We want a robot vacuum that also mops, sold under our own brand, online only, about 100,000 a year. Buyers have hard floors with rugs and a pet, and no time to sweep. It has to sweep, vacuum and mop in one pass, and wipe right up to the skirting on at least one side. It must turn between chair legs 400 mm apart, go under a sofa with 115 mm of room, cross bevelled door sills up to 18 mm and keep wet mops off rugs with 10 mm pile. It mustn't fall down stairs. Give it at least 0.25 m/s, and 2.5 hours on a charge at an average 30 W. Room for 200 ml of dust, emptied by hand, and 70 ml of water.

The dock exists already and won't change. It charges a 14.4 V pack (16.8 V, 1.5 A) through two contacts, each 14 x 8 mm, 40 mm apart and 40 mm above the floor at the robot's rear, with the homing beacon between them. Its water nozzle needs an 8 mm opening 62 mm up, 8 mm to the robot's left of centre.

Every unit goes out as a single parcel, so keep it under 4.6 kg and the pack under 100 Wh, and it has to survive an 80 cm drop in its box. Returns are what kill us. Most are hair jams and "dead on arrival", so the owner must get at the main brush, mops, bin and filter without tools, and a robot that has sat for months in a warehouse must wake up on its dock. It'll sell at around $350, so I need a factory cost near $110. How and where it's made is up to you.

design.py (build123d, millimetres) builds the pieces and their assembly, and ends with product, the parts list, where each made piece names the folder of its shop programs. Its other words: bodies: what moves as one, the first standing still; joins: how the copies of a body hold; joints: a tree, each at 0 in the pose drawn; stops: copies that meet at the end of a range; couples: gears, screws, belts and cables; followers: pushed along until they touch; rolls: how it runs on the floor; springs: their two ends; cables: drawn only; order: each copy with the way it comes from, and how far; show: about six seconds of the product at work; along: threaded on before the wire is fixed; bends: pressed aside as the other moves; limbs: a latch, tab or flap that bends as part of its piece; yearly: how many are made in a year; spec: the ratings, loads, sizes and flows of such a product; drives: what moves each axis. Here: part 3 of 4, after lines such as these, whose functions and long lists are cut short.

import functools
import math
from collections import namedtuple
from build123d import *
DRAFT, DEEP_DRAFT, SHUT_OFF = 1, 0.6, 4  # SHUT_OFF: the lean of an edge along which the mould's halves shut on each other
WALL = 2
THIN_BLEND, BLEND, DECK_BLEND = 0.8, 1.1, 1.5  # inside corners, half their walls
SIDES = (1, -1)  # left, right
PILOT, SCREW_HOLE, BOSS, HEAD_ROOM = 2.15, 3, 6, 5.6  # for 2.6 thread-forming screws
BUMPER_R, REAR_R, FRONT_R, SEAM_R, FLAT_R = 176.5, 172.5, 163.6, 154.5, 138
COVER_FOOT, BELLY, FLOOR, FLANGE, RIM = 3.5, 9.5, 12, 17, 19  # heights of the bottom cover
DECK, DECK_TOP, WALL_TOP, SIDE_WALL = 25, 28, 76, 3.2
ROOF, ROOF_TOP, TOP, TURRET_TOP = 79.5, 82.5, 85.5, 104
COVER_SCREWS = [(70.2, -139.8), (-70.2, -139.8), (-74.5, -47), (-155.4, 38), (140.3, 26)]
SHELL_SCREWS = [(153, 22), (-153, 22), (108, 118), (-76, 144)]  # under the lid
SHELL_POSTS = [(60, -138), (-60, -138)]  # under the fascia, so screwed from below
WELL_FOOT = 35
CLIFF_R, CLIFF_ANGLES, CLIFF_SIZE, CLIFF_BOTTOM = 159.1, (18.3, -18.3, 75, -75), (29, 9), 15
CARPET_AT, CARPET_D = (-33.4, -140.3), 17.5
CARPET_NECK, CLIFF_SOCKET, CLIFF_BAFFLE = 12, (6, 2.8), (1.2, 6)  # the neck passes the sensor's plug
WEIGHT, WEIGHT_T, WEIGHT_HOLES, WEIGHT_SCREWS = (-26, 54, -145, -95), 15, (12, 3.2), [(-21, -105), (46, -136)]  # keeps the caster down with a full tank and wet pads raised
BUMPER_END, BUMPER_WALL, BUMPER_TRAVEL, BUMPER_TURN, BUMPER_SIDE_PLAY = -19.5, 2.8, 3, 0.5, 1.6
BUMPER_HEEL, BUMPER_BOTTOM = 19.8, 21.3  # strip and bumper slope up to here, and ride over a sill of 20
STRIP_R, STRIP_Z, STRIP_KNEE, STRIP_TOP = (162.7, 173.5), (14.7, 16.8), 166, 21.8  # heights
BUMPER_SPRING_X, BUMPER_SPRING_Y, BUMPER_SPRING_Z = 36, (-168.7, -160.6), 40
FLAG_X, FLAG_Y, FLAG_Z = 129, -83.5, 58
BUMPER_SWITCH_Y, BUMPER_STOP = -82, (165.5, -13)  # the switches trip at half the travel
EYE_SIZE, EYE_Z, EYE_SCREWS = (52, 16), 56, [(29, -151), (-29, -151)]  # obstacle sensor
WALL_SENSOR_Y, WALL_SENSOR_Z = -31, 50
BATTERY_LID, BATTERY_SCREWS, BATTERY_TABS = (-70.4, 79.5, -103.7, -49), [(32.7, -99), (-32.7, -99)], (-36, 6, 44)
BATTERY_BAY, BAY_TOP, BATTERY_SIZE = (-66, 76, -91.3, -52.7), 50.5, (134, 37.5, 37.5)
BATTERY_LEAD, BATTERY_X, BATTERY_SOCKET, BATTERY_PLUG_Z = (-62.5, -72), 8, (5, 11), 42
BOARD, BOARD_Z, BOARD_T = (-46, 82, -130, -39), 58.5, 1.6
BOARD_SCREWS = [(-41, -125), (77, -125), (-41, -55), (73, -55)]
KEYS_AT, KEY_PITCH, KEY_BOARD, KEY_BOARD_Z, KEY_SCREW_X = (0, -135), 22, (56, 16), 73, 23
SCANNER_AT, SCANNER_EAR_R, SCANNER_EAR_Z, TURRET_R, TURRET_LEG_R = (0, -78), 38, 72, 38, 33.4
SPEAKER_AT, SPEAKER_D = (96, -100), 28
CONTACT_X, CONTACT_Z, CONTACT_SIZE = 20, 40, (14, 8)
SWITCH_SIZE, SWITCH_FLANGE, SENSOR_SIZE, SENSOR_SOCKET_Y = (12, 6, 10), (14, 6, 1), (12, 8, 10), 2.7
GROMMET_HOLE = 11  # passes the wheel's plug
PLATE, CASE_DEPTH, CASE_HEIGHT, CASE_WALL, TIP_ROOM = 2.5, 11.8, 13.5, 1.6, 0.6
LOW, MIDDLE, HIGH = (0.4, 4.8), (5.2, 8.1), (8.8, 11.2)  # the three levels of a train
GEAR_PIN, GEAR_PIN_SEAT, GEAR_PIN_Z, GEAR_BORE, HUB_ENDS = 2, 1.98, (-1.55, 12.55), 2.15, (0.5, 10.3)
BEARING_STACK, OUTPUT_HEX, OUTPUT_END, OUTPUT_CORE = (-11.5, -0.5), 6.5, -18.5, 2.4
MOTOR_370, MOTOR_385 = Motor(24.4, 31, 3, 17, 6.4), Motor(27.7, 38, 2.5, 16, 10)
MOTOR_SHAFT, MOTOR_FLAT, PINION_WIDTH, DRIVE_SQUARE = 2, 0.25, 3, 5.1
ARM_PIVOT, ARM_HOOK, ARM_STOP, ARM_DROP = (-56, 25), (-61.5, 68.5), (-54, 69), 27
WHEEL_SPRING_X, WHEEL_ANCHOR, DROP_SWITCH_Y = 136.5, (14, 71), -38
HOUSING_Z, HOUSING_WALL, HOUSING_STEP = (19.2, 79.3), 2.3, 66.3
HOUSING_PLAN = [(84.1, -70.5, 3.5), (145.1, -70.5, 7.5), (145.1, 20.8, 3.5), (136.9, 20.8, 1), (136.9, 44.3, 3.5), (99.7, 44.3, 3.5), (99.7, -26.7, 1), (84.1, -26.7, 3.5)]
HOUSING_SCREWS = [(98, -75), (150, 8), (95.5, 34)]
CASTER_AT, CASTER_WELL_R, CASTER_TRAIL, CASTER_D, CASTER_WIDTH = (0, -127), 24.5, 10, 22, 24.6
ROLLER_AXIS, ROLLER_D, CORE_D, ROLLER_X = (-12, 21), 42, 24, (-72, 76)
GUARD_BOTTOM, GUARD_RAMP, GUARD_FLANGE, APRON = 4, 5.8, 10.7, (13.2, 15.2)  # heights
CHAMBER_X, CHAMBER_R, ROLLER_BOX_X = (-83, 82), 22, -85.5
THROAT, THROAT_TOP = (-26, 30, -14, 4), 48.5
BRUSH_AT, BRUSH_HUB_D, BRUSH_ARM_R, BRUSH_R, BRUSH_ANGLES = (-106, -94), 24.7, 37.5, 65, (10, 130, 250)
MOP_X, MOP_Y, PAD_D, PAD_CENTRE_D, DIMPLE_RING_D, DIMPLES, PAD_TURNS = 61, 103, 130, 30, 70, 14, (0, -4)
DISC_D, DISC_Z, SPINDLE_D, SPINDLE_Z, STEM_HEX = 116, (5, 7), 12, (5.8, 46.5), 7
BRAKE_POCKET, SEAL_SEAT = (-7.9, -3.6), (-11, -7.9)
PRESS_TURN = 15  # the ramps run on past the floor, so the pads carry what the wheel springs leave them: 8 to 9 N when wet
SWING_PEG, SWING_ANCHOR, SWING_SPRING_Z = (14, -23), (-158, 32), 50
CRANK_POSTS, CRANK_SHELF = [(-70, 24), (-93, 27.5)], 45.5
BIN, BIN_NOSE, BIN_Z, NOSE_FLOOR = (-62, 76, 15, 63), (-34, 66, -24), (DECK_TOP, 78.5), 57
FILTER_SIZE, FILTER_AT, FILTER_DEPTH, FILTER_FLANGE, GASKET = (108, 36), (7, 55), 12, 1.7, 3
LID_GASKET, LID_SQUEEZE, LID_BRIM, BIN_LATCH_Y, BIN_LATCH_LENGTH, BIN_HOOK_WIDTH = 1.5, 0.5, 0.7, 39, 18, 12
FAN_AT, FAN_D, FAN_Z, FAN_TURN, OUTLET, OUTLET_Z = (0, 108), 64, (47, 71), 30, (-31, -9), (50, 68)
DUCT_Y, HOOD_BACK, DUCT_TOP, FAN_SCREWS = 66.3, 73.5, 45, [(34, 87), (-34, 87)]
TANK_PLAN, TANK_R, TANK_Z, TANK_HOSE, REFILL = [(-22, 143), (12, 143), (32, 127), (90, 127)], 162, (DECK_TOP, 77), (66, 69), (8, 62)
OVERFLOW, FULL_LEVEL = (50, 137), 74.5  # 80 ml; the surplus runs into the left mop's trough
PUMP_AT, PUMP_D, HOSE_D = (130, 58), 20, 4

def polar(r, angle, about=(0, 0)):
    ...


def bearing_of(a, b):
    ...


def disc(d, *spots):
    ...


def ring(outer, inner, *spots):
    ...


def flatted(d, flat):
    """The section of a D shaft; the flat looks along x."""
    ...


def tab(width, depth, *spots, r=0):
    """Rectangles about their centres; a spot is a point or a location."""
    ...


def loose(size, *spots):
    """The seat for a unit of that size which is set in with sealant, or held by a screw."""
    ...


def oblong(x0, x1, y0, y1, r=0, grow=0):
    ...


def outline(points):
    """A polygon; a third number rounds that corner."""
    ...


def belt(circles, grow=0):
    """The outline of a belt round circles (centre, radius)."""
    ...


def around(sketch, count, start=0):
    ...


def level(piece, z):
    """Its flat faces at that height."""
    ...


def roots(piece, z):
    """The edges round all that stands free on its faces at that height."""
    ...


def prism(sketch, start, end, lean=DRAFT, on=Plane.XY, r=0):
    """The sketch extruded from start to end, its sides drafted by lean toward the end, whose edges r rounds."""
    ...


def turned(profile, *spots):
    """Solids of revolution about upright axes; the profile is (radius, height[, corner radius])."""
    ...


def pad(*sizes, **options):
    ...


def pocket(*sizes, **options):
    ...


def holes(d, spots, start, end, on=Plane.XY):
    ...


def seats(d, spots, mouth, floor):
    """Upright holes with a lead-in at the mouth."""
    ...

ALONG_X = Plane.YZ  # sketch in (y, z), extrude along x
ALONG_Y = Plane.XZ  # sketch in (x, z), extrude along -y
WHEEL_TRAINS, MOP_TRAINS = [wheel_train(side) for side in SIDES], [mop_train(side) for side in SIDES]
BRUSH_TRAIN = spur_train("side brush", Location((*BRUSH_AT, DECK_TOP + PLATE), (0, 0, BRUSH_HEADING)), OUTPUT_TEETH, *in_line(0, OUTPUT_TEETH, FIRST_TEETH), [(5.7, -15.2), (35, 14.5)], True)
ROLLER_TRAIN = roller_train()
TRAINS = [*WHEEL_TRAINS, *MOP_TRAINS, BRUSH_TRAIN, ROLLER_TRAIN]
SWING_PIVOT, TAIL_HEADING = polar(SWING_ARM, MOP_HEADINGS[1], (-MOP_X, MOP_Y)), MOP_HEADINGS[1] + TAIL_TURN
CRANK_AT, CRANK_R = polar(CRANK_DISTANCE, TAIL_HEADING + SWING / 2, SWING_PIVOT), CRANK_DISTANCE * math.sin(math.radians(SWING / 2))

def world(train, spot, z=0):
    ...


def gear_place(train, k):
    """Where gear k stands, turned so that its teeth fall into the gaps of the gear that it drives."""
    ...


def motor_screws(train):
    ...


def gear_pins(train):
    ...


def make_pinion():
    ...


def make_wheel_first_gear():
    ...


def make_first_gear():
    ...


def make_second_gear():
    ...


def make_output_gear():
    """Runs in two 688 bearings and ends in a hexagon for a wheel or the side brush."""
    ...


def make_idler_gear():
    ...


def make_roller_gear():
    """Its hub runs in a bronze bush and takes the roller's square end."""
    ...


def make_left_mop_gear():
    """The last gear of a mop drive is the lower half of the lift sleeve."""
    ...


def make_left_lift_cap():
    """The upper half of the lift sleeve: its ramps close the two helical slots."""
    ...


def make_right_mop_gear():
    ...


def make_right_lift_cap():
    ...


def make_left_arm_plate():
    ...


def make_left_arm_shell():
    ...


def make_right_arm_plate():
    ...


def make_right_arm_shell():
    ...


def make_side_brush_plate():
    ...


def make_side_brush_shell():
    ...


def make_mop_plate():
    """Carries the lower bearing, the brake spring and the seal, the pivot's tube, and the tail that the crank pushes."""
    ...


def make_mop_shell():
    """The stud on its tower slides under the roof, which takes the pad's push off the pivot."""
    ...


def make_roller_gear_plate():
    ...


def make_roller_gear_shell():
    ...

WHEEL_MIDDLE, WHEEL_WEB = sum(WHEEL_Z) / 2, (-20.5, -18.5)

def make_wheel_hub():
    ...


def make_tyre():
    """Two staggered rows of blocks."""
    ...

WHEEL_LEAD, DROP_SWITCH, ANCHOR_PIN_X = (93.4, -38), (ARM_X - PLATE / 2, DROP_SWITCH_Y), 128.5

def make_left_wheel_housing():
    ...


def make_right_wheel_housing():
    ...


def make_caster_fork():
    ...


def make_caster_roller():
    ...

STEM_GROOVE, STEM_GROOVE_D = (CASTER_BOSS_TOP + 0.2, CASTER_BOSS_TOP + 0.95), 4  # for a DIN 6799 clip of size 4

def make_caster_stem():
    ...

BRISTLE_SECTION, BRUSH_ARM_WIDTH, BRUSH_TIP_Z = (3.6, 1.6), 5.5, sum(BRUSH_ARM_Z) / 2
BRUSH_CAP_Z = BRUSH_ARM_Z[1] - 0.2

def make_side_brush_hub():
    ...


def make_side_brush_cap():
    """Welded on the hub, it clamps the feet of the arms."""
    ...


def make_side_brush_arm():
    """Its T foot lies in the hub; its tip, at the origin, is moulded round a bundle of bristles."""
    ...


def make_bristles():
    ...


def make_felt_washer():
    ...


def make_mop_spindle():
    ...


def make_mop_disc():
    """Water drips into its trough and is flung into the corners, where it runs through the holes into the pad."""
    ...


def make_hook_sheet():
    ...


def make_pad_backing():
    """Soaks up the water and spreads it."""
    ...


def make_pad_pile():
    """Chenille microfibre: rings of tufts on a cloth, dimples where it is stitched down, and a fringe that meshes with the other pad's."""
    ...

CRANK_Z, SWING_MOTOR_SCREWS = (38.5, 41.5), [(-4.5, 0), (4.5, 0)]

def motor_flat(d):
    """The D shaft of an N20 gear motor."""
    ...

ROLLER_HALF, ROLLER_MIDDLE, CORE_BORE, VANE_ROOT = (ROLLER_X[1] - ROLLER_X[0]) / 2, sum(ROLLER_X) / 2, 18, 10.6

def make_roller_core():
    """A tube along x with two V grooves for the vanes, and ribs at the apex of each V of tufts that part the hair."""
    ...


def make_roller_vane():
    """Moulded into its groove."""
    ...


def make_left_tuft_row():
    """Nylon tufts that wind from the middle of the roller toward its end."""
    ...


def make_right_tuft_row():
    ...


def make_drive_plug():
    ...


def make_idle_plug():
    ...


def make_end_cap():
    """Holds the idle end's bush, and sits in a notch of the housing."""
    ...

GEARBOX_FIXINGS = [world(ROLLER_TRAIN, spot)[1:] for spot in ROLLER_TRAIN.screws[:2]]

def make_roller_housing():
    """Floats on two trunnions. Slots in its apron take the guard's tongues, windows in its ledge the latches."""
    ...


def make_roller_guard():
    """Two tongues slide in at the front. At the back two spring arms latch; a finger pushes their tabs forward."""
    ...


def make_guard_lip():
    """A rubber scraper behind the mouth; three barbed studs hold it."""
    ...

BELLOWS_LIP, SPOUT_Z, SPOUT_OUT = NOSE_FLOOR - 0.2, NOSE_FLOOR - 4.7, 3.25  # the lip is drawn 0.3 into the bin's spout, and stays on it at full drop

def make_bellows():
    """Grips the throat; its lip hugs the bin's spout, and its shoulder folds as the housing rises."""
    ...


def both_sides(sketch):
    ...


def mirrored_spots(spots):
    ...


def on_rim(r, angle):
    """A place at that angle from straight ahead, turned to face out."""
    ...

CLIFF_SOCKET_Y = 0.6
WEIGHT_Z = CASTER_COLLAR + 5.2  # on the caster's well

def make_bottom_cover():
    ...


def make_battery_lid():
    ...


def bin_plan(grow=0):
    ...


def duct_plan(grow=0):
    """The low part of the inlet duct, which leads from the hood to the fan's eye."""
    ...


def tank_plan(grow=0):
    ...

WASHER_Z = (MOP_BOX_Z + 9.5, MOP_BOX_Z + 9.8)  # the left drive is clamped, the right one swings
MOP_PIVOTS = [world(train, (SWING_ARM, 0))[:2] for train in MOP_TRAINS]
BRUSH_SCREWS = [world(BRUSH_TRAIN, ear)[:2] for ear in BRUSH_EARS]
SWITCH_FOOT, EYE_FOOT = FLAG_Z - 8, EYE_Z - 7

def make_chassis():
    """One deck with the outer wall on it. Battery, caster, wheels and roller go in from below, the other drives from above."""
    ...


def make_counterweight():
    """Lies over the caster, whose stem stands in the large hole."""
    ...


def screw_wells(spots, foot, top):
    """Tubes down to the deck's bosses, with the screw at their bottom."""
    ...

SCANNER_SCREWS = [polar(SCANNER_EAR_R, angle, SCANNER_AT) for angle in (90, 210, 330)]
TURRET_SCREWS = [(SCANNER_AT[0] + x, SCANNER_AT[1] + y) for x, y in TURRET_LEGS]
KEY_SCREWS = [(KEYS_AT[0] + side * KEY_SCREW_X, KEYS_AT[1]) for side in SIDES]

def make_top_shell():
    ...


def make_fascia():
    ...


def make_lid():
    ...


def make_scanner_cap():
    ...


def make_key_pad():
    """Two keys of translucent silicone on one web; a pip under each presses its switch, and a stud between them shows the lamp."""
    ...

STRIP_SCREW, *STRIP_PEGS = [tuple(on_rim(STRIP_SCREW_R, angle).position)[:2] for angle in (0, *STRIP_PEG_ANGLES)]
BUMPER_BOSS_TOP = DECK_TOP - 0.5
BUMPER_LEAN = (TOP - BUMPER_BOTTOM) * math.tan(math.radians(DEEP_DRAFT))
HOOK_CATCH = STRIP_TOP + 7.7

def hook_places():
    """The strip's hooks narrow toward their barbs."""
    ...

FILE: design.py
def bumper_wall(outside, inside):
    """The bumper's wall, or a shell inside it at those depths."""
    top, foot = BUMPER_R - BUMPER_LEAN, BUMPER_R
    return turned([(foot - inside, BUMPER_BOTTOM), (foot - outside, BUMPER_BOTTOM), (top - outside, TOP), (top - inside, TOP)])


def bumper_windows():
    """For the obstacle sensor in front and the wall sensor on the right."""
    front = prism(tab(*EYE_SIZE, (0, EYE_Z), r=5), BUMPER_R + 1, BUMPER_R - 10, -DRAFT, ALONG_Y)
    return front, prism(tab(14, 14, (WALL_SENSOR_Y - 1.5, WALL_SENSOR_Z), r=3), 10 - BUMPER_R, -BUMPER_R - 12, -DRAFT, ALONG_X)


def make_bumper():
    top, flange = BUMPER_R - BUMPER_LEAN, FRONT_R - 3.6
    with BuildPart() as bumper:
        add(turned([(BUMPER_R - BUMPER_WALL, BUMPER_HEEL), (BUMPER_R, BUMPER_BOTTOM), (top, TOP, 4), (flange, TOP), (flange - 0.1, TOP - 1.8), (top - BUMPER_WALL, TOP - 2.7, 2)]))
        groove = [(-0.3, -0.3), (0.85, 0.35), (0.85, 0.9), (-0.3, 2.8)]  # for the strip's hooks
        add(turned([(STRIP_R[1] + r, HOOK_CATCH + z) for r, z in groove]), mode=Mode.SUBTRACT)
        inside = [prism(belt([((x, y), 2.5), ((x, y - 20), 3)]), STRIP_TOP, STRIP_TOP + 4, 0).solid() for x, y in STRIP_PEGS]
        y = STRIP_SCREW[1]
        inside += prism(outline([(-2.5, y + 2.5, 0.6), (2.5, y + 2.5, 0.6), (2.8, y - 20), (-2.8, y - 20)]), STRIP_TOP, BUMPER_BOSS_TOP, 0).solids()
        for side in SIDES:
            seat = (side * BUMPER_SPRING_X, BUMPER_SPRING_Z)
            inside += prism(disc(8, seat), 175, -BUMPER_SPRING_Y[0], DRAFT, ALONG_Y).solids()
            inside += prism(tab(2.6, 5, (side * FLAG_X, FLAG_Z)), 122, -FLAG_Y, DEEP_DRAFT, ALONG_Y).solids()
        add(Part(inside) & bumper_wall(1, 60))
        pad(disc(5.4, *[(side * BUMPER_SPRING_X, BUMPER_SPRING_Z) for side in SIDES]), -BUMPER_SPRING_Y[0], -BUMPER_SPRING_Y[0] - 4.5, 3, ALONG_Y)
        holes(2.5, [(side * BUMPER_SPRING_X, BUMPER_SPRING_Z) for side in SIDES], -BUMPER_SPRING_Y[0] - 4.5, -BUMPER_SPRING_Y[0] + 1, ALONG_Y)
        pocket(disc(1.8, STRIP_SCREW), STRIP_TOP, BUMPER_BOSS_TOP - 0.8, DEEP_DRAFT)
        seats(2.7, STRIP_PEGS, STRIP_TOP, STRIP_TOP + 3.2)
        pocket(oblong(-200, 200, BUMPER_END, 200), 0, TOP, 0)
        add(bumper_windows(), mode=Mode.SUBTRACT)
    return bumper.part


def make_bumper_window():
    with BuildPart() as pane:
        add(bumper_wall(0.1, BUMPER_WALL) & prism(tab(*EYE_SIZE, (0, EYE_Z), r=5), BUMPER_R + 1, BUMPER_R - 10, 0, ALONG_Y))
    return pane.part


STRIP_SOLE = [(STRIP_R[0], STRIP_Z[0]), (STRIP_KNEE, STRIP_Z[0]), (STRIP_R[1], BUMPER_HEEL - 0.2)]
STRIP_SCREW_Z = STRIP_SOLE[-1][1]


def make_bumper_strip():
    """Keeps the bumper on from below, by one screw and four hooks. It is notched round the cliff windows and the side brush."""
    (inner, outer), ends = STRIP_R, outline([(-200, 0.5 - STRIP_R[1]), (200, 0.5 - STRIP_R[1]), (200, 2), (173.5, -6), (160.4, -13.7), (-160.4, -13.7), (-173.5, -6), (-200, 2)])  # flat where it is gated
    clear = FRONT_R + BUMPER_TRAVEL + 0.3  # so far it passes under the bottom cover
    with BuildPart() as strip:
        add(turned([*STRIP_SOLE, (outer, STRIP_TOP), (clear + 4, STRIP_TOP), (clear, STRIP_Z[1]), (inner, STRIP_Z[1])]))
        x, y = BUMPER_STOP
        stops = prism(both_sides(outline([(x, y), (x + 5.6, y), (x + 5.6, y + 4.6), (x, y + 2.2)])), STRIP_Z[0], DECK_TOP - 0.3, DEEP_DRAFT)
        boss = prism(disc(6.4, STRIP_SCREW), STRIP_Z[0], STRIP_TOP)
        pegs = prism(disc(2.6, *STRIP_PEGS), STRIP_Z[0], STRIP_TOP + 3, 0)
        add((stops + boss + pegs) & turned([*STRIP_SOLE, (outer, TOP), (inner, TOP)]))
        notches = tab(38, 16, *[on_rim(160.7, angle) for angle in CLIFF_ANGLES], r=3.5) + disc(50, BRUSH_AT)
        add(prism(ends - notches, 0, TOP, 0), mode=Mode.INTERSECT)
        hook = [(-1.4, STRIP_TOP - HOOK_CATCH), (0, STRIP_TOP - HOOK_CATCH), (0.08, 0), (0.7, 0.36), (0.7, 0.7), (-0.3, 2.3), (-1.25, 2.3)]
        add(turned([(outer + r, HOOK_CATCH + z) for r, z in hook]) & hook_places())
        holes(2.5, [STRIP_SCREW], STRIP_Z[0], STRIP_TOP)
        pocket(belt([(STRIP_SCREW, 2.2), ((0, -outer), 2.3)]), STRIP_SCREW_Z, STRIP_Z[0], -DRAFT)
    return strip.part


def make_cliff_window():
    """A cup that passes infrared. The sensor's opaque baffle stands through a slot between its two halves."""
    length, width = CLIFF_SIZE
    with BuildPart() as window:
        pad(tab(length, width, r=0.6), DECK, CLIFF_BOTTOM, DEEP_DRAFT)
        pocket(tab(length - 2.4, width - 2.4, r=THIN_BLEND), DECK, CLIFF_BOTTOM + 1.2, DEEP_DRAFT, r=0.6)
        pad(tab(2.4, 1.4, *mirrored_spots([(length / 2 + 0.8, 0.6)])), DECK, RIM + 0.05, DEEP_DRAFT)  # the bottom cover holds it by these ears, except at the rear
        pocket(loose(CLIFF_BAFFLE), CLIFF_BOTTOM, CLIFF_BOTTOM + 2, 0)
    return window.part


def make_sensor_sleeve():
    """Grips the carpet sensor. Its neck is pushed into the deck, and its collar lies between bottom cover and deck."""
    with BuildPart() as sleeve:
        r, neck = CARPET_D / 2, CARPET_NECK / 2
        add(turned([(7.27, 12.6), (r - 0.3, 12.6), (r - 0.07, 13.2), (r, RIM), (r + 0.42, RIM), (r + 0.37, DECK - 1.2), (r - 1.1, DECK), (neck + 0.2, DECK), (neck + 0.15, DECK_TOP), (neck - 0.3, DECK_TOP + 1), (4.6, DECK_TOP + 1), (4.7, DECK - 1.5), (7.15, DECK - 1.5)]))
    return sleeve.part


# ---------------------------------------------------------------- dust and air, all
BIN_WALL, INLET = 2.2, (THROAT[0] + 2, THROAT[1] - 2, THROAT[2] + 1, THROAT[3] - 1)
FLAP_STUDS = [(x, INLET[2] - 3.6) for x in (-16, 2, 20)]
BIN_LID_Z = BIN_Z[1] + LID_GASKET - LID_SQUEEZE
BIN_CATCH = BIN_LID_Z - BIN_LATCH_LENGTH


def latch_part(profile, width, aside=0, lean=SHUT_OFF):
    """At both latches of the bin's lid, and narrower toward its foot; the profile is (out from the wall, z)."""
    y = BIN_LATCH_Y + aside
    taper = prism(oblong(-100, 100, y - width / 2, y + width / 2), BIN_LID_Z + BIN_WALL, BIN_CATCH - 5, lean)
    return [prism(outline([(x + way * out, z) for out, z in profile]), -y - width, -y + width, 0, ALONG_Y) & taper for x, way in zip(BIN[:2], (-1, 1))]

def over_the_barbs():
    """The mould reaches down on both sides of each hook, to its barb and to its flared tip."""
    top = BIN_LID_Z + BIN_WALL
    return latch_part([(1.6, BIN_CATCH), (3.5, BIN_CATCH), (5.7, BIN_CATCH - 3.5), (7.5, BIN_CATCH - 3.5), (9.2, top), (0.2, top)], BIN_HOOK_WIDTH)


def make_dust_bin():
    """Its nose stands over the roller's throat; dust falls behind it."""
    with BuildPart() as dust:
        pad(bin_plan(), BIN_Z[1], BIN_Z[0], DEEP_DRAFT)
        pocket(oblong(-80, 90, -40, BIN[2] + 0.6), BIN_Z[0], NOSE_FLOOR, DEEP_DRAFT, r=BLEND)
        foot = BIN_Z[0], BIN_Z[0] + 3.2
        add(prism(oblong(*BIN, 0, 5), *foot, 0) - prism(oblong(*BIN, 1, -3), *foot, -45), mode=Mode.SUBTRACT)  # a chamfer that finds the deck's ribs
        pocket(bin_plan(-BIN_WALL), BIN_Z[1], NOSE_FLOOR + BIN_WALL, DEEP_DRAFT, r=BLEND)
        pocket(oblong(*BIN, 4 - BIN_WALL, -BIN_WALL), BIN_Z[1], BIN_Z[0] + BIN_WALL, DEEP_DRAFT, r=BLEND)
        spout = lambda inset: oblong(*THROAT, 4 + SPOUT_OUT - inset, WALL + SPOUT_OUT - inset)
        pad(spout(0), NOSE_FLOOR, SPOUT_Z + 1.2)
        pad(spout(0.06), SPOUT_Z + 1.2, SPOUT_Z, 30)  # finds the bellows
        fillet(roots(dust, NOSE_FLOOR), THIN_BLEND)
        pocket(spout(1.7), SPOUT_Z, NOSE_FLOOR, DRAFT, r=THIN_BLEND)
        pocket(oblong(*INLET, 2), NOSE_FLOOR, NOSE_FLOOR + BIN_WALL, 0)
        add(turned([(r, NOSE_FLOOR + BIN_WALL + z) for r, z in ((0, 0), (1.5, 0), (1.5, 1.1), (1.72, 1.1), (1.72, 1.5), (1.1, 2.6), (0, 2.6))], *FLAP_STUDS))
        for side in SIDES:
            add(latch_part([(-1, BIN_CATCH), (2.55, BIN_CATCH), (2.75, BIN_Z[1]), (-1, BIN_Z[1])], 1.8, side * 3.5, DEEP_DRAFT))
        pocket(tab(*FILTER_SIZE, FILTER_AT, r=2), -BIN[3] - 1, -BIN[3] + 4, 0, ALONG_Y)
    return dust.part


def make_bin_lid():
    """A long, tapered hook at each end holds it on its gasket; a finger lifts the hook's flared tip with 3 N."""
    under, top = BIN_LID_Z, BIN_LID_Z + BIN_WALL
    lip, catch = -BIN_WALL - 0.3, BIN_CATCH
    with BuildPart() as lid:
        pad(bin_plan(LID_BRIM), under, top, 0)
        pad(bin_plan(lip), under, under - 4.5, 3)
        fillet(roots(lid, under), 0.6)
        pocket(bin_plan(lip - 1.4), under - 4.5, under, DRAFT, r=THIN_BLEND)
        pad(tab(8.6, BIN_HOOK_WIDTH + 6, *[(x, BIN_LATCH_Y) for x in BIN[:2]]), under, top, 0)
        add(over_the_barbs(), mode=Mode.SUBTRACT)
        barb = [(2.75, catch), (1.85, catch), (1.85, catch - 0.4), (4.2, catch - 4.5), (5.7, catch - 4.5), (5.7, catch - 3.5), (4.5, catch - 1)]
        add(latch_part([(2.95, top), *barb, (4.3, top)], BIN_HOOK_WIDTH))
        grips = [(x, 35) for x in (-8, 22)]
        pad(tab(22, 26, *grips, r=6), under, under - 7, 8, r=BIN_WALL)
        fillet([edge for edge in roots(lid, under) if abs(edge.center().X - FILTER_AT[0]) < 30 and BIN[2] < edge.center().Y < BIN[3] - 10], THIN_BLEND)
        pocket(tab(18.8, 22.8, *grips, r=4.4), top, under - 5.4, 8, r=THIN_BLEND)
        pad(tab(1.4, 20, (-45, 39), (60, 39)), top, ROOF_TOP - 0.1, 0)  # the robot's lid holds it down here
    return lid.part


def make_bin_lid_gasket():
    with BuildPart() as gasket:
        extrude(bin_plan(LID_BRIM) - bin_plan(0.4 - BIN_WALL), amount=LID_GASKET)
    return gasket.part


def make_inlet_flap():
    with BuildPart() as flap:
        extrude(oblong(INLET[0] - 2, INLET[1] + 2, INLET[2] - 7.3, INLET[3] + 2, 2) - disc(2.7, *FLAP_STUDS), amount=1)
    return flap.part


def make_filter_gasket():
    with BuildPart() as gasket:
        extrude(tab(FILTER_SIZE[0] + 8, FILTER_SIZE[1] + 4, r=2) - tab(FILTER_SIZE[0], FILTER_SIZE[1] - 4, r=2), amount=GASKET)
    return gasket.part


def hood(inset):
    with BuildPart() as body:
        (width, height), (x, z) = FILTER_SIZE, FILTER_AT
        r = THIN_BLEND if inset else 0
        pad(oblong(x - width / 2 - 5, x + width / 2 + 5, DUCT_Y, HOOD_BACK, 1.8 * r, -inset), DECK_TOP, z + height / 2 + 3 - inset, DEEP_DRAFT, r=r)
        pad(duct_plan(-inset), DECK_TOP, DUCT_TOP - inset, DEEP_DRAFT, r=r)
        fillet(level(body, DUCT_TOP - inset).edges().filter_by(Axis.X).sort_by(Axis.Y)[0], THIN_BLEND)
    return body.part


def make_inlet_duct():
    with BuildPart() as duct:
        add(hood(0))
        add(hood(1.7), mode=Mode.SUBTRACT)
        holes(30, [FAN_AT], DUCT_TOP - 2, DUCT_TOP)
        pocket(tab(FILTER_SIZE[0], FILTER_SIZE[1] - 4, FILTER_AT, r=2), -DUCT_Y + 1, -DUCT_Y - 2.5, 0, ALONG_Y)
    return duct.part


CRADLE_TOP = FAN_Z[0] + 0.3  # drawn into the fan, which the clamp presses down


def make_fan_cradle():
    r, (bottom, _) = FAN_D / 2, FAN_Z
    with BuildPart() as cradle:
        add(turned([(13, DUCT_TOP - 2.5), (15, DUCT_TOP - 2.5), (15, DUCT_TOP), (r + 1.5, DUCT_TOP), (r + 1.5, bottom + 2.6), (r, bottom + 2.6), (r, CRADLE_TOP), (13.1, CRADLE_TOP)]))
    return cradle.part


def make_fan_clamp():
    top = FAN_Z[1]
    with BuildPart() as clamp:
        pad(belt([(FAN_AT, 23), *[(spot, 5.5) for spot in FAN_SCREWS]]) - disc(37, FAN_AT), top, top + 2.4, 0)
        screw_wells(FAN_SCREWS, WELL_FOOT, top)
    return clamp.part


EXHAUST_START = FAN_D / 2 + 1


def exhaust(grow):
    """The exhaust duct's funnel, along the fan's outlet."""
    with BuildPart() as funnel:
        pad(oblong(*OUTLET, *OUTLET_Z, 2 + grow, grow), -EXHAUST_START, -85, -5, ALONG_Y)
    return funnel.part


FAN_PLACE = Location((*FAN_AT, 0), (0, 0, FAN_TURN))


def make_exhaust_duct():
    with BuildPart() as duct:
        add(exhaust(1.5))
        add(exhaust(0), mode=Mode.SUBTRACT)
        add(FAN_PLACE.inverse() * prism(disc(2 * (REAR_R - SIDE_WALL - 0.05)), 0, TOP, 0), mode=Mode.INTERSECT)
    return duct.part


# ---------------------------------------------------------------- water, all
TANK_WALL, OVERFLOW_D, ELBOW_D, ELBOW_LEG = 2, 8.4, 6, 4


def tank_holes():
    """For the refill valve at the back and the pump's hose in front."""
    return prism(disc(6, REFILL), -TANK_R - 12, -TANK_R + 5, 0, ALONG_Y), prism(disc(ELBOW_D + 0.1, TANK_HOSE), -TANK_PLAN[-1][1] + 12, -TANK_PLAN[-1][1] - 4, 0, ALONG_Y)


def make_water_tank():
    """An open standpipe vents it, and lets out what the dock fills in too much."""
    with BuildPart() as tank:
        pad(tank_plan(), TANK_Z[1], TANK_Z[0], DEEP_DRAFT, r=TANK_WALL)
        pocket(tank_plan(-TANK_WALL), TANK_Z[1], TANK_Z[0] + TANK_WALL, DEEP_DRAFT, r=BLEND)
        for end in (FULL_LEVEL, DECK - 1):
            pad(disc(OVERFLOW_D, OVERFLOW), TANK_Z[0], end, DEEP_DRAFT)
        fillet(roots(tank, TANK_Z[0] + TANK_WALL), THIN_BLEND)
        pocket(disc(OVERFLOW_D - 3, OVERFLOW), DECK - 1, FULL_LEVEL, DEEP_DRAFT)
        add(tank_holes(), mode=Mode.SUBTRACT)
    return tank.part


def make_tank_lid():
    top = TANK_Z[1]
    with BuildPart() as lid:
        pad(tank_plan(), top, top + TANK_WALL, 0)
        pad(tank_plan(-TANK_WALL - 0.1), top, top - 1.2, 0)
    return lid.part


def rubber_cup(d):
    """Squeezed between a round unit and its ring."""
    with BuildPart() as cup:
        add(turned([(d / 2 - 3, 0), (d / 2 + 1.5, 0), (d / 2 + 1.6, 8), (d / 2 - 0.22, 8), (d / 2 - 0.3, 1.5), (d / 2 - 3, 1.5)]))
    return cup.part


def make_pump_mount():
    return rubber_cup(PUMP_D)


def make_speaker_cradle():
    return rubber_cup(SPEAKER_D)


# ---------------------------------------------------------------- electrics, all
CONTACT_T, CONTACT_BEND, CONTACT_LEG = 0.4, 0.4, 6


def contact_blank():
    """A channel as stamped; the face is at z = 0."""
    width, height = CONTACT_SIZE
    with BuildPart() as contact:
        pad(outline([(-width / 2, 0, CONTACT_BEND + CONTACT_T), (width / 2, 0, CONTACT_BEND + CONTACT_T), (width / 2, CONTACT_LEG), (width / 2 - CONTACT_T, CONTACT_LEG), (width / 2 - CONTACT_T, CONTACT_T, CONTACT_BEND), (CONTACT_T - width / 2, CONTACT_T, CONTACT_BEND), (CONTACT_T - width / 2, CONTACT_LEG), (-width / 2, CONTACT_LEG)]), -height / 2, height / 2, 0, ALONG_Y)
    return contact.part


def make_charging_contact():
    """Its legs go through the rear wall and are folded over behind it, each at the wall's thickness there."""
    width, height = CONTACT_SIZE
    with BuildPart() as contact:
        add(contact_blank())
        for way, fold in zip(SIDES, (3.3, 2.3)):
            side, tip = way * width / 2, way * (width / 2 - CONTACT_LEG + fold)
            pocket(oblong(0, 2 * side, fold, 2 * CONTACT_LEG), -height, height, 0, ALONG_Y)
            pad(outline([(side, fold), (side, fold + CONTACT_T, 0.3), (tip, fold + CONTACT_T), (tip, fold)]), -height / 2, height / 2, 0, ALONG_Y)
    return contact.part


def make_main_board():
    with BuildPart() as board:
        extrude(oblong(*BOARD, 3) - disc(SCREW_HOLE, *BOARD_SCREWS), amount=BOARD_T)
    return board.part


def make_key_board():
    with BuildPart() as board:
        extrude(tab(*KEY_BOARD, r=2) - disc(SCREW_HOLE, (KEY_SCREW_X, 0), (-KEY_SCREW_X, 0)), amount=BOARD_T)
    return board.part


def spring(outer, wire, length):
    with BuildPart() as coil:
        extrude(ring(outer, outer - 2 * wire), amount=length)
    return coil.part


Coil = namedtuple("Coil", "outer wire coils free")
WHEEL_COIL, SWING_COIL, BUMPER_COIL = Coil(7.2, 0.65, 27, 32), Coil(5.5, 0.45, 50, 32), Coil(6.8, 0.45, 4.5, 14)
WHEEL_SPRING_LENGTH = math.dist(ARM_HOOK, WHEEL_ANCHOR) - 3.75  # with the arm's weight it presses the wheel down with 8 N, and with 4 N at full drop
SWING_HOOK = world(MOP_TRAINS[1], SWING_PEG)[:2]
SWING_SPRING_LENGTH = math.dist(SWING_HOOK, SWING_ANCHOR) - 3.95
BUMPER_SPRING_LENGTH = BUMPER_SPRING_Y[1] + 0.1 - BUMPER_SPRING_Y[0]


def make_wheel_spring():
    return spring(*WHEEL_COIL[:2], WHEEL_SPRING_LENGTH)


def make_swing_spring():
    return spring(*SWING_COIL[:2], SWING_SPRING_LENGTH)


def make_bumper_spring():
    return spring(*BUMPER_COIL[:2], BUMPER_SPRING_LENGTH)


# ---------------------------------------------------------------- bought parts
def pan_screw(d, length, head, height, point):
    with BuildPart() as screw:
        add(turned([(0, -length), (point[0], -length), (d / 2, point[1] - length), (d / 2, 0), (head / 2, 0), (head / 2, height / 2), (head / 3, height), (0, height)]))
        pocket(tab(head / 2, d / 5) + tab(d / 5, head / 2), height, height / 2, 0)
    return screw.part


def tapping_screw(d, length):
    return pan_screw(d, length, round(1.9 * d, 1), 0.83 * d, (0.1 * d, 0.8 * d))


def machine_screw(d, length):
    return pan_screw(d, length, {1.6: 3.2, 2.5: 5, 3: 5.6}[d], {1.6: 1.3, 2.5: 2.1, 3: 2.4}[d], (0.38 * d, 0.12 * d))


def dowel(d, length):
    with BuildPart() as pin:
        extrude(disc(d), amount=length)
        chamfer(pin.edges().filter_by(GeomType.CIRCLE), min(d / 10, length / 15))
    return pin.part


def knurled_pin(d, length, knurl):
    """The straight knurl at its upper end bites into the plastic; its crests stand 0.08 proud."""
    with BuildPart() as pin:
        add(dowel(d, length))
        pocket(around(outline([(d / 2 - 0.12, 0), (d / 2 + 0.1, -0.22), (d / 2 + 0.1, 0.22)]), 18), length - knurl, length, 0)
    return pin.part


def bush(bore, outside, width):
    with BuildPart() as sleeve:
        extrude(ring(outside, bore), amount=width)
    return sleeve.part


def bearing_rings(bore, outside, width):
    land = bore + 0.32 * (outside - bore)
    return bush(bore, land, width), bush(land + 0.06, outside, width)


def lip_seal():
    with BuildPart() as seal:
        lip = SPINDLE_D / 2 - 0.2
        add(turned([(lip, 0.2), (lip + 0.9, 0.2), (7.5, 2), (8.4, 2), (8.4, 0), (9.65, 0), (9.65, 3), (6.9, 3), (lip, 0.9)]))
    return seal.part


def grommet():
    """Its flange lies on z = 0, and its barb snaps through the wall below."""
    r, wall = GROMMET_HOLE / 2, HOUSING_WALL + 0.05
    with BuildPart() as ring_of_rubber:
        add(turned([(HOSE_D / 2, 1.2), (r + 1.5, 1.2), (r + 1.5, 0), (r + 0.25, 0), (r + 0.25, -wall), (r + 0.7, -wall), (r - 0.3, -wall - 1.6), (HOSE_D / 2, -wall - 1.6)]))
    return ring_of_rubber.part


def e_clip():
    with BuildPart() as clip:
        extrude(ring(9, 4) - oblong(-1.7, 1.7, 0, 5), amount=0.7)
    return clip.part


def motor_can(motor, encoder=False):
    """The face at z = 0, the can below it."""
    r, length = motor.d / 2, motor.length
    with BuildPart() as can:
        add(turned([(1.03, 1.5), (motor.boss / 2, 1.5), (motor.boss / 2, 0), (r, 0, 1), (r, -length), (1.03, -length), (1.03, 3 - length), (r - 3, 3 - length), (r - 3, -5), (1.03, -5)]))
        holes(motor.screw, [(0, way * motor.screw_pitch / 2) for way in SIDES], -4.5, 0)
        if encoder:
            add(turned([(0, -length - 6), (r - 1, -length - 6, 1), (r - 1, -length), (8, -length), (8, -length - 4.6), (0, -length - 4.6)]))
        else:
            pad(tab(0.6, 2.4, (r - 3, 0), (3 - r, 0)), -length, -length - 2, 0)
    return can.part


def motor_rotor(motor, shaft, encoder=False):
    r, length = motor.d / 2 - 3.4, motor.length
    with BuildPart() as rotor:
        pad(disc(MOTOR_SHAFT), -length - (3.8 if encoder else 0), shaft - 3.4, 0)
        pad(flatted(MOTOR_SHAFT - 0.04, MOTOR_FLAT), shaft - 3.4, shaft, 0)
        pad(disc(2 * r), 4 - length, -5.2, 0)
        if encoder:
            pad(disc(14), -length - 3.8, -length - 1, 0)
    return rotor.part


def swing_motor_case():
    with BuildPart() as case:
        pad(tab(12, 10), -12.5, 0, 0)
        pad(disc(12) & tab(12, 10), -30.5, -12.5, 0)
        pad(disc(4), 0, 0.7, 0)
        holes(3.06, [(0, 0)], -5, 0.7)
        holes(1.6, SWING_MOTOR_SCREWS, -2.8, 0)
    return case.part


def swing_motor_shaft():
    with BuildPart() as shaft:
        pad(disc(3), -4.9, 1, 0)
        pad(motor_flat(3), 1, 9, 0)
    return shaft.part


def fan_case():
    r, (bottom, top) = FAN_D / 2, FAN_Z
    with BuildPart() as case:
        add(turned([(0, bottom), (r, bottom), (r, top, 5), (17.5, top), (17.5, top + 4), (0, top + 4)]))
        pad(oblong(*OUTLET, *OUTLET_Z, 2, 0.045), 0, -EXHAUST_START - 4, 0, ALONG_Y)
        add(turned([(0, bottom), (12.5, bottom), (12.5, bottom + 1.5), (r - 1.5, bottom + 1.5), (r - 1.5, top - 1.5, 4), (14, top - 1.5), (14, top - 8), (1.53, top - 8), (1.53, top + 2), (0, top + 2)]), mode=Mode.SUBTRACT)
        pocket(oblong(*OUTLET, *OUTLET_Z, 1, -1.3), -8, -EXHAUST_START - 4, 0, ALONG_Y)
        pad(tab(10, 4, (0, -12)), top + 4, top + 5.5, 0)
    return case.part


def fan_impeller():
    bottom, top = FAN_Z
    with BuildPart() as impeller:
        pad(disc(3), top - 12, top + 1.8, 0)
        pad(disc(48), top - 10, top - 8.2, 0)
        pad(around(outline([(10, 0), (22, 8.5), (21.6, 9.4), (9.6, 1)]), 9), bottom + 2.5, top - 10, 0)
    return impeller.part


def scanner_base():
    ears = [polar(SCANNER_EAR_R, bearing_of(SCANNER_AT, spot)) for spot in SCANNER_SCREWS]
    with BuildPart() as base:
        pad(disc(60), SCANNER_EAR_Z - WALL, ROOF - 0.3, 0)
        pad(belt([((0, 0), 30), *[(ear, 4) for ear in ears]]) - disc(SCREW_HOLE, *ears), SCANNER_EAR_Z - WALL, SCANNER_EAR_Z, 0)
        holes(16.1, [(0, 0)], SCANNER_EAR_Z + 1, ROOF)
    return base.part


def scanner_head():
    with BuildPart() as head:
        add(turned([(0, SCANNER_EAR_Z + 1.1), (8, SCANNER_EAR_Z + 1.1), (8, ROOF + 0.3), (27, ROOF + 0.3), (27, TURRET_TOP - 4, 2), (0, TURRET_TOP - 4)]))
        holes(8, [(-7, 92.5), (7, 92.5)], 22, 30, ALONG_Y)
    return head.part


def block(width, depth, height, r=0):
    with BuildPart() as unit:
        extrude(tab(width, depth, r=r), amount=height)
    return unit.part


def slot_switch():
    with BuildPart() as switch:
        add([block(*SWITCH_SIZE), block(*SWITCH_FLANGE)])
        pocket(tab(4, 8), 4, SWITCH_SIZE[2], 0)
    return switch.part


def optical_sensor():
    """Lamp and receiver look along -z; the socket is in the back edge."""
    with BuildPart() as sensor:
        add(block(*SENSOR_SIZE))
        holes(4, [(-2.8, 0), (2.8, 0)], 0, 1)
        pocket(tab(*CLIFF_SOCKET, (0, SENSOR_SOCKET_Y)), SENSOR_SIZE[2] - 3, SENSOR_SIZE[2], 0)
    return sensor.part


def cliff_sensor():
    """Lamp and receiver in hoods, with a baffle between them and a socket on the back."""
    with BuildPart() as sensor:
        pad(tab(CLIFF_SIZE[0] - 3, CLIFF_SIZE[1] - 2.8, r=0.5), DECK - 4.2, DECK - 3.25, 0)
        pad(disc(5, (-6, 0), (6, 0)), CLIFF_BOTTOM + 1.2, DECK - 4.2, 0)
        pad(tab(*CLIFF_BAFFLE), CLIFF_BOTTOM - 0.3, DECK - 4.2, 0)
        pad(tab(*CLIFF_SOCKET, (0, CLIFF_SOCKET_Y)), DECK - 3.25, DECK_TOP - 1, 0)
        pocket(tab(CLIFF_SOCKET[0] - 1, CLIFF_SOCKET[1] - 0.8, (0, CLIFF_SOCKET_Y)), DECK - 1, DECK_TOP - 1, 0)
    return sensor.part


def obstacle_sensor():
    with BuildPart() as sensor:
        pad(oblong(-24, 24, -157.5, -146), EYE_FOOT, EYE_Z + 7, 0)
        pad(belt([(spot, 3.6) for spot in EYE_SCREWS]) - disc(SCREW_HOLE, *EYE_SCREWS), EYE_FOOT, EYE_FOOT + WALL, 0)
        holes(7, [(x, EYE_Z) for x in (-15, 0, 15)], 156, 158, ALONG_Y)
    return sensor.part


def battery_pack():
    """Eight 18650 cells and their protection board in a sleeve, with the plug on its end."""
    length, width, height = BATTERY_SIZE
    with BuildPart() as pack:
        pad(tab(width, height, (0, height / 2), r=9.3), -length / 2, length / 2, 0, ALONG_X)
        pad(oblong(-length / 2 - 6, 0, -6, 6), BATTERY_PLUG_Z - FLOOR - 16, BATTERY_PLUG_Z - FLOOR, 0)
    return pack.part


def battery_socket():
    """Snaps into the bay's ceiling, which lies on z = 0."""
    width, length = BATTERY_SOCKET
    half = [(length / 2, BATTERY_PLUG_Z - BAY_TOP), (length / 2, -1), (length / 2 + 1.2, -1), (length / 2 + 1.2, 0), (length / 2, 0), (length / 2, 2.25), (length / 2 + 0.5, 2.25), (length / 2 - 0.3, 4.5)]
    with BuildPart() as socket:
        pad(outline([(way * y, z) for way in SIDES for y, z in half[::way]]), -width / 2, width / 2, 0, ALONG_X)
        pocket(tab(2.6, 5.4), half[0][1], half[-1][1], 0)  # for the leads' crimped contacts
    return socket.part


def dust_filter():
    """Pleated paper behind a mesh that keeps hair off, in a rubber frame; the flange's back is at z = 0."""
    width, height = FILTER_SIZE
    with BuildPart() as cartridge:
        pad(tab(width + 6, height + 4, r=3), 0, FILTER_FLANGE, 0)
        chamfer(cartridge.faces().sort_by(Axis.Z)[-1].edges(), 1)  # leads it past the gasket
        pad(tab(width + 0.5, height + 0.5, r=2), -FILTER_DEPTH, 0, 0)
        pocket(tab(1.7, height - 4, *[(2.5 * k, 0) for k in range(-20, 21)]), 1 - FILTER_DEPTH, FILTER_FLANGE, 0)
    return cartridge.part


PUMP_PORTS_Z = 62


def pump():
    """Two outlets toward -x, the inlet toward +y."""
    with BuildPart() as unit:
        pad(disc(PUMP_D), DECK_TOP + 1.5, PUMP_PORTS_Z - 6, 0)
        pad(tab(PUMP_D, PUMP_D, r=4), PUMP_PORTS_Z - 6, PUMP_PORTS_Z + 5, 0)
        pad(ring(3, 1.5, (-3, PUMP_PORTS_Z), (3, PUMP_PORTS_Z)), -PUMP_D / 2, -PUMP_D / 2 - 4, 0, ALONG_X)
        pad(ring(3, 1.5, (0, PUMP_PORTS_Z)), -PUMP_D / 2, -PUMP_D / 2 - 4, 0, ALONG_Y)
    return unit.part


def duckbill_valve():
    with BuildPart() as valve:
        add(turned([(1.6, 0), (4.8, 0), (4.8, 7.4), (3.3, 7.4), (3.3, 11), (0.6, 16), (0, 16), (0, 15), (1.6, 10)]))
    return valve.part


def hose_elbow():
    """Its flange lies inside the tank's wall, on y = 0. One barb goes out through the wall, the other points down."""
    barb = turned([(0, 0), (1.3, 0), (1.3, 2), (1.7, 2), (1.2, 5), (0, 5)])
    with BuildPart() as elbow:
        pad(disc(9), 0, -1.5, 0, ALONG_Y)
        pad(disc(ELBOW_D), -ELBOW_LEG - 2.4, 3, 0, ALONG_Y)
        pad(disc(4, (0, ELBOW_LEG)), 0, -4, 0)
        add([Pos(Y=-3) * Rot(X=90) * barb, Pos(0, ELBOW_LEG, -4) * Rot(X=180) * barb])
        holes(1.6, [(0, 0)], -ELBOW_LEG - 1.2, 8, ALONG_Y)
        holes(1.4, [(0, ELBOW_LEG)], 0, -9)
    return elbow.part


def speaker():
    with BuildPart() as unit:
        add(turned([(0, 2.5), (6, 2.5), (12, 0), (SPEAKER_D / 2, 0), (SPEAKER_D / 2, 6.5), (8, 7), (8, 10), (0, 10)]))
    return unit.part


# ---------------------------------------------------------------- places
FLIP = Rot(X=180)
MOP_PLACES = [Location((side * MOP_X, MOP_Y, 0), train.frame.orientation) for side, train in zip(SIDES, MOP_TRAINS)]
SLEEVE_PLACES = [train.frame * Rot(Z=-side * PRESS_TURN) for side, train in zip(SIDES, MOP_TRAINS)]
ROLLER_PLACE = Pos(ROLLER_MIDDLE, *ROLLER_AXIS)
BRUSH_TIPS = [Pos(*BRUSH_AT) * Rot(Z=angle) * Pos(BRUSH_ARM_R, 0, BRUSH_TIP_Z) for angle in BRUSH_ANGLES]
CASTER_PLACE, BRUSH_PLACE = Pos(*CASTER_AT), Pos(*BRUSH_AT) * Rot(Z=BRUSH_ANGLES[0])
CRANK_PLACE = Pos(*CRANK_AT) * Rot(Z=TAIL_HEADING - 90)
SWING_MOTOR_Z = CRANK_SHELF + WALL
END_CAP_X, SEAL_Z = ROLLER_X[1] + 1.7, SEAL_SEAT[0] + 0.1


def facing(origin, way, across=None):
    """A place whose z axis points that way."""
    return Plane(origin, x_dir=across, z_dir=way).location


def on_roller_axis(x, way):
    return facing((x, *ROLLER_AXIS), (way, 0, 0), (0, way, 0))


def motor_place(train):
    """The motor's face on its case, with the shaft pointing into it."""
    at, turn = train.stages[3].at, bearing_of(*motor_screws(train)) - 90
    return train.frame * (Pos(*at, CASE_HEIGHT) * Rot(Z=turn) * FLIP if train.motor_on_shell else Pos(*at, -PLATE) * Rot(Z=turn))


def rotor_place(train):
    """Turned with its pinion."""
    return gear_place(train, 3) * (Pos(Z=CASE_HEIGHT) * FLIP if train.motor_on_shell else Pos(Z=-PLATE))


def motor_screw_places(train):
    inside = PLATE if train is ROLLER_TRAIN else CASE_HEIGHT - CASE_DEPTH
    return [motor_place(train) * Pos(0, way * train.motor.screw_pitch / 2, inside) for way in SIDES]


def pinion_place(train):
    return gear_place(train, 3) * Pos(Z=MIDDLE[0] + 0.1 if train is ROLLER_TRAIN else HIGH[0] - (0.2 if train.motor_on_shell else 0.4))


def case_screw_places(train):
    return [train.frame * (Pos(*spot, CASE_HEIGHT) if train.motor_on_shell else Pos(*spot, -PLATE) * FLIP) for spot in train.screws]


def from_above(spots, z):
    return [Pos(*spot, z) for spot in spots]


def from_below(spots, z):
    return [Pos(*spot, z) * FLIP for spot in spots]


# Every 2.6 x 8 screw, by what it holds
SCREWS = {
    **{train.name: case_screw_places(train) for train in TRAINS[:5]},
    "roller": case_screw_places(ROLLER_TRAIN)[2:],
    **{train.name + " hub": [train.frame * Pos(Z=WHEEL_WEB[0]) * FLIP] for train in (*WHEEL_TRAINS, BRUSH_TRAIN)},
    "wheel housings": from_below(mirrored_spots(HOUSING_SCREWS), HOUSING_Z[0]),
    "brush drive": from_above(BRUSH_SCREWS, DECK_TOP + PLATE),
    "mop pivots": [Pos(*spot, z + 0.8) for spot, z in zip(MOP_PIVOTS, WASHER_Z)],
    "crank bracket": from_above(CRANK_POSTS, CRANK_SHELF + WALL),
    "fan": from_above(FAN_SCREWS, WELL_FOOT + WALL),
    "obstacle sensor": from_above(EYE_SCREWS, EYE_FOOT + WALL),
    "main board": from_above(BOARD_SCREWS, BOARD_Z + BOARD_T),
    "scanner": from_below(SCANNER_SCREWS, SCANNER_EAR_Z - WALL),
    "scanner cap": from_below(TURRET_SCREWS, ROOF_TOP - WALL),
    "key board": from_below(KEY_SCREWS, KEY_BOARD_Z),
    "top shell": from_above(SHELL_SCREWS, WELL_FOOT + WALL),
    "top shell's front": from_below(SHELL_POSTS, DECK_TOP - WALL),
    "battery lid": from_below(BATTERY_SCREWS, FLOOR + 0.3),
    "bottom cover": from_below(COVER_SCREWS, FLANGE),
}
BEARING_688_PLACES = [train.frame * Pos(Z=BEARING_STACK[0] + 6 * k) for train in (*WHEEL_TRAINS, BRUSH_TRAIN) for k in range(2)]
BIN_BACK = BIN[3] - (BIN_Z[1] - FILTER_AT[1]) * math.tan(math.radians(DEEP_DRAFT))
WHEEL_SPRING_ENDS = [[(side * WHEEL_SPRING_X, *polar(2.25 + along, bearing_of(ARM_HOOK, WHEEL_ANCHOR), ARM_HOOK)) for along in (0, WHEEL_SPRING_LENGTH)] for side in SIDES]
SWING_SPRING_ENDS = [(*polar(1.95 + along, bearing_of(SWING_HOOK, SWING_ANCHOR), SWING_HOOK), SWING_SPRING_Z) for along in (0, SWING_SPRING_LENGTH)]
BUMPER_SPRING_ENDS = [[(side * BUMPER_SPRING_X, BUMPER_SPRING_Y[0] + along, BUMPER_SPRING_Z) for along in (0, BUMPER_SPRING_LENGTH)] for side in SIDES]


TANK_HOSE_Y = TANK_PLAN[-1][1] + TANK_WALL + (TANK_Z[1] - TANK_HOSE[1] + 4.5) * math.tan(math.radians(DEEP_DRAFT))


def between(ends):
    return facing(ends[0], Vector(ends[1]) - Vector(ends[0]))


if __name__ == "__main__":
    screw, long_screw = tapping_screw(2.6, 8), tapping_screw(2.6, 10)
    motor_screw, roller_motor_screw = machine_screw(3, 5), machine_screw(2.5, 5)
    pinion, first, wheel_first, second, output, gear_pin = make_pinion(), make_first_gear(), make_wheel_first_gear(), make_second_gear(), make_output_gear(), dowel(GEAR_PIN, 14)
    wheel_motor, wheel_rotor = motor_can(MOTOR_370, True), motor_rotor(MOTOR_370, 14, True)
    plain_motor, plain_rotor = motor_can(MOTOR_370), motor_rotor(MOTOR_370, 4.9)
    (inner_688, outer_688), (inner_6802, outer_6802), (inner_684, outer_684) = bearing_rings(8, 16, 5), bearing_rings(15, 24, 5), bearing_rings(4, 9, 4)
    hub, tyre, pivot_pin, anchor_pin = make_wheel_hub(), make_tyre(), dowel(4, 60), knurled_pin(3, 16, 4)
    wheel_spring, bumper_spring = make_wheel_spring(), make_bumper_spring()
    mop_plate, mop_shell, spindle, mop_disc, seal, washer = make_mop_plate(), make_mop_shell(), make_mop_spindle(), make_mop_disc(), lip_seal(), bush(3.2, 9, 0.8)
    hook_sheet, backing, pile, cross_pin, stem_pin, magnet = make_hook_sheet(), make_pad_backing(), make_pad_pile(), dowel(3, 16), dowel(4, 16), dowel(6, 3)
    vane, arm, bristles, window, cliff, contact = make_roller_vane(), make_side_brush_arm(), make_bristles(), make_cliff_window(), cliff_sensor(), make_charging_contact()
    switch, sensor = slot_switch(), optical_sensor()
    assembly = Compound(children=[
        Location() * make_chassis(),  # Chassis-1
        Location() * make_bottom_cover(),  # Bottom cover-1
        Location() * make_battery_lid(),  # Battery lid-1
        Location() * make_top_shell(),  # Top shell-1
        Location() * make_fascia(),  # Fascia-1
        Location() * make_lid(),  # Lid-1
        Pos(*SCANNER_AT) * make_scanner_cap(),  # Scanner cap-1
        Pos(*KEYS_AT) * make_key_pad(),  # Key pad-1
        Location() * make_bumper(),  # Bumper-1
        Location() * make_bumper_window(),  # Bumper window-1
        Location() * make_bumper_strip(),  # Bumper strip-1
        *[between(ends) * bumper_spring for ends in BUMPER_SPRING_ENDS],  # Bumper spring
        Pos(*STRIP_SCREW, STRIP_SCREW_Z) * FLIP * tapping_screw(2.2, 6.5),  # Strip screw-1
        *[place * screw for places in SCREWS.values() for place in places],  # Screw
        *[pinion_place(train) * pinion for train in TRAINS],  # Pinion
        *[gear_place(train, 2) * wheel_first for train in WHEEL_TRAINS],  # Wheel first gear

        *[gear_place(train, 2) * first for train in TRAINS[2:5]],  # First gear
        *[gear_place(train, 2 if train is ROLLER_TRAIN else 1) * second for train in TRAINS],  # Second gear
        *[train.frame * output for train in (*WHEEL_TRAINS, BRUSH_TRAIN)],  # Output gear
        *[train.frame * Pos(*spot, GEAR_PIN_Z[0]) * gear_pin for train in TRAINS for spot in gear_pins(train)],  # Gear pin
        *[place * inner_688 for place in BEARING_688_PLACES],  # Output bearing inner ring
        *[place * outer_688 for place in BEARING_688_PLACES],  # Output bearing outer ring
        *[motor_place(train) * wheel_motor for train in WHEEL_TRAINS],  # Wheel motor
        *[rotor_place(train) * wheel_rotor for train in WHEEL_TRAINS],  # Wheel motor rotor
        *[motor_place(train) * plain_motor for train in TRAINS[2:5]],  # Motor
        *[rotor_place(train) * plain_rotor for train in TRAINS[2:5]],  # Motor rotor
        *[place * motor_screw for train in TRAINS[:5] for place in motor_screw_places(train)],  # Motor screw
        WHEEL_TRAINS[0].frame * make_left_arm_plate(),  # Left arm plate-1
        WHEEL_TRAINS[1].frame * make_right_arm_plate(),  # Right arm plate-1
        WHEEL_TRAINS[0].frame * make_left_arm_shell(),  # Left arm shell-1
        WHEEL_TRAINS[1].frame * make_right_arm_shell(),  # Right arm shell-1
        *[train.frame * hub for train in WHEEL_TRAINS],  # Wheel hub
        *[train.frame * tyre for train in WHEEL_TRAINS],  # Tyre
        Location() * make_left_wheel_housing(),  # Left wheel housing-1
        Location() * make_right_wheel_housing(),  # Right wheel housing-1
        *[facing((side * (HOUSING_PLAN[0][0] + 0.5), *ARM_PIVOT), (side, 0, 0)) * pivot_pin for side in SIDES],  # Pivot pin
        *[facing((side * ANCHOR_PIN_X, *WHEEL_ANCHOR), (side, 0, 0)) * anchor_pin for side in SIDES],  # Anchor pin
        *[between(ends) * wheel_spring for ends in WHEEL_SPRING_ENDS],  # Wheel spring
        *[place * switch for place in from_below(mirrored_spots([DROP_SWITCH]), HOUSING_Z[1])],  # Drop switch
        *[place * grommet() for place in from_above(mirrored_spots([WHEEL_LEAD]), HOUSING_STEP)],  # Grommet
        CASTER_PLACE * make_caster_fork(),  # Caster fork-1
        CASTER_PLACE * make_caster_stem(),  # Caster stem-1
        CASTER_PLACE * Pos(Z=STEM_GROOVE[0]) * e_clip(),  # Caster clip-1
        CASTER_PLACE * facing((0, CASTER_TRAIL, CASTER_D / 2), (1, 0, 0)) * make_caster_roller(),  # Caster roller-1
        CASTER_PLACE * facing((-15, CASTER_TRAIL, CASTER_D / 2), (1, 0, 0)) * dowel(3, 30),  # Caster axle-1
        Pos(Z=WEIGHT_Z) * make_counterweight(),  # Counterweight-1
        *[place * tapping_screw(2.6, 22) for place in from_above(WEIGHT_SCREWS, WEIGHT_Z + WEIGHT_T)],  # Weight screw
        BRUSH_TRAIN.frame * make_side_brush_plate(),  # Side brush plate-1
        BRUSH_TRAIN.frame * make_side_brush_shell(),  # Side brush shell-1
        BRUSH_TRAIN.frame * Pos(Z=BEARING_STACK[0] - 2.5) * make_felt_washer(),  # Felt washer-1
        BRUSH_PLACE * make_side_brush_hub(),  # Side brush hub-1
        BRUSH_PLACE * Pos(Z=BRUSH_CAP_Z) * make_side_brush_cap(),  # Side brush cap-1
        *[place * arm for place in BRUSH_TIPS],  # Side brush arm
        *[place * bristles for place in BRUSH_TIPS],  # Bristles
        Location() * make_roller_housing(),  # Roller housing-1
        ROLLER_TRAIN.frame * make_roller_gear_plate(),  # Roller gear plate-1
        ROLLER_TRAIN.frame * make_roller_gear_shell(),  # Roller gear shell-1
        ROLLER_TRAIN.frame * make_roller_gear(),  # Roller gear-1
        gear_place(ROLLER_TRAIN, 1) * make_idler_gear(),  # Idler gear-1
        ROLLER_TRAIN.frame * Pos(Z=-4) * bush(10, 13, 4),  # Drive bush-1
        motor_place(ROLLER_TRAIN) * motor_can(MOTOR_385),  # Roller motor-1
        rotor_place(ROLLER_TRAIN) * motor_rotor(MOTOR_385, 11),  # Roller motor rotor-1
        *[place * roller_motor_screw for place in motor_screw_places(ROLLER_TRAIN)],  # Roller motor screw
        *[place * Pos(Z=WALL + 0.3) * long_screw for place in case_screw_places(ROLLER_TRAIN)[:2]],  # Long screw
        *[Pos(CHAMBER_X[1], y, APRON[0]) * Rot(Y=90 - DEEP_DRAFT) * Pos(X=APRON[0] - z) * dowel(10, 0.3) for y, z in GEARBOX_FIXINGS],  # Sealing sticker
        ROLLER_PLACE * make_roller_core(),  # Roller core-1
        *[ROLLER_PLACE * Rot(X=turn) * vane for turn in (0, 180)],  # Roller vane
        *[ROLLER_PLACE * Rot(X=turn) * make_left_tuft_row() for turn in (0, 180)],  # Left tuft row
        *[ROLLER_PLACE * Rot(X=turn) * make_right_tuft_row() for turn in (0, 180)],  # Right tuft row
        on_roller_axis(ROLLER_X[0], -1) * make_drive_plug(),  # Drive plug-1
        on_roller_axis(ROLLER_X[1], 1) * make_idle_plug(),  # Idle plug-1
        on_roller_axis(ROLLER_X[1] - 6, 1) * dowel(3, 12),  # Idle pin-1
        on_roller_axis(END_CAP_X, 1) * make_end_cap(),  # End cap-1
        on_roller_axis(END_CAP_X, 1) * bush(3.04, 6, 4),  # Idle bush-1
        Location() * make_roller_guard(),  # Roller guard-1
        Location() * make_guard_lip(),  # Guard lip-1
        Location() * make_bellows(),  # Bellows-1
        *[train.frame * mop_plate for train in MOP_TRAINS],  # Mop plate
        *[train.frame * mop_shell for train in MOP_TRAINS],  # Mop shell
        SLEEVE_PLACES[0] * make_left_mop_gear(),  # Left mop gear-1
        SLEEVE_PLACES[1] * make_right_mop_gear(),  # Right mop gear-1
        SLEEVE_PLACES[0] * make_left_lift_cap(),  # Left lift cap-1
        SLEEVE_PLACES[1] * make_right_lift_cap(),  # Right lift cap-1
        *[train.frame * Pos(Z=-2) * inner_6802 for train in MOP_TRAINS],  # Lower mop bearing inner ring
        *[train.frame * Pos(Z=-2) * outer_6802 for train in MOP_TRAINS],  # Lower mop bearing outer ring
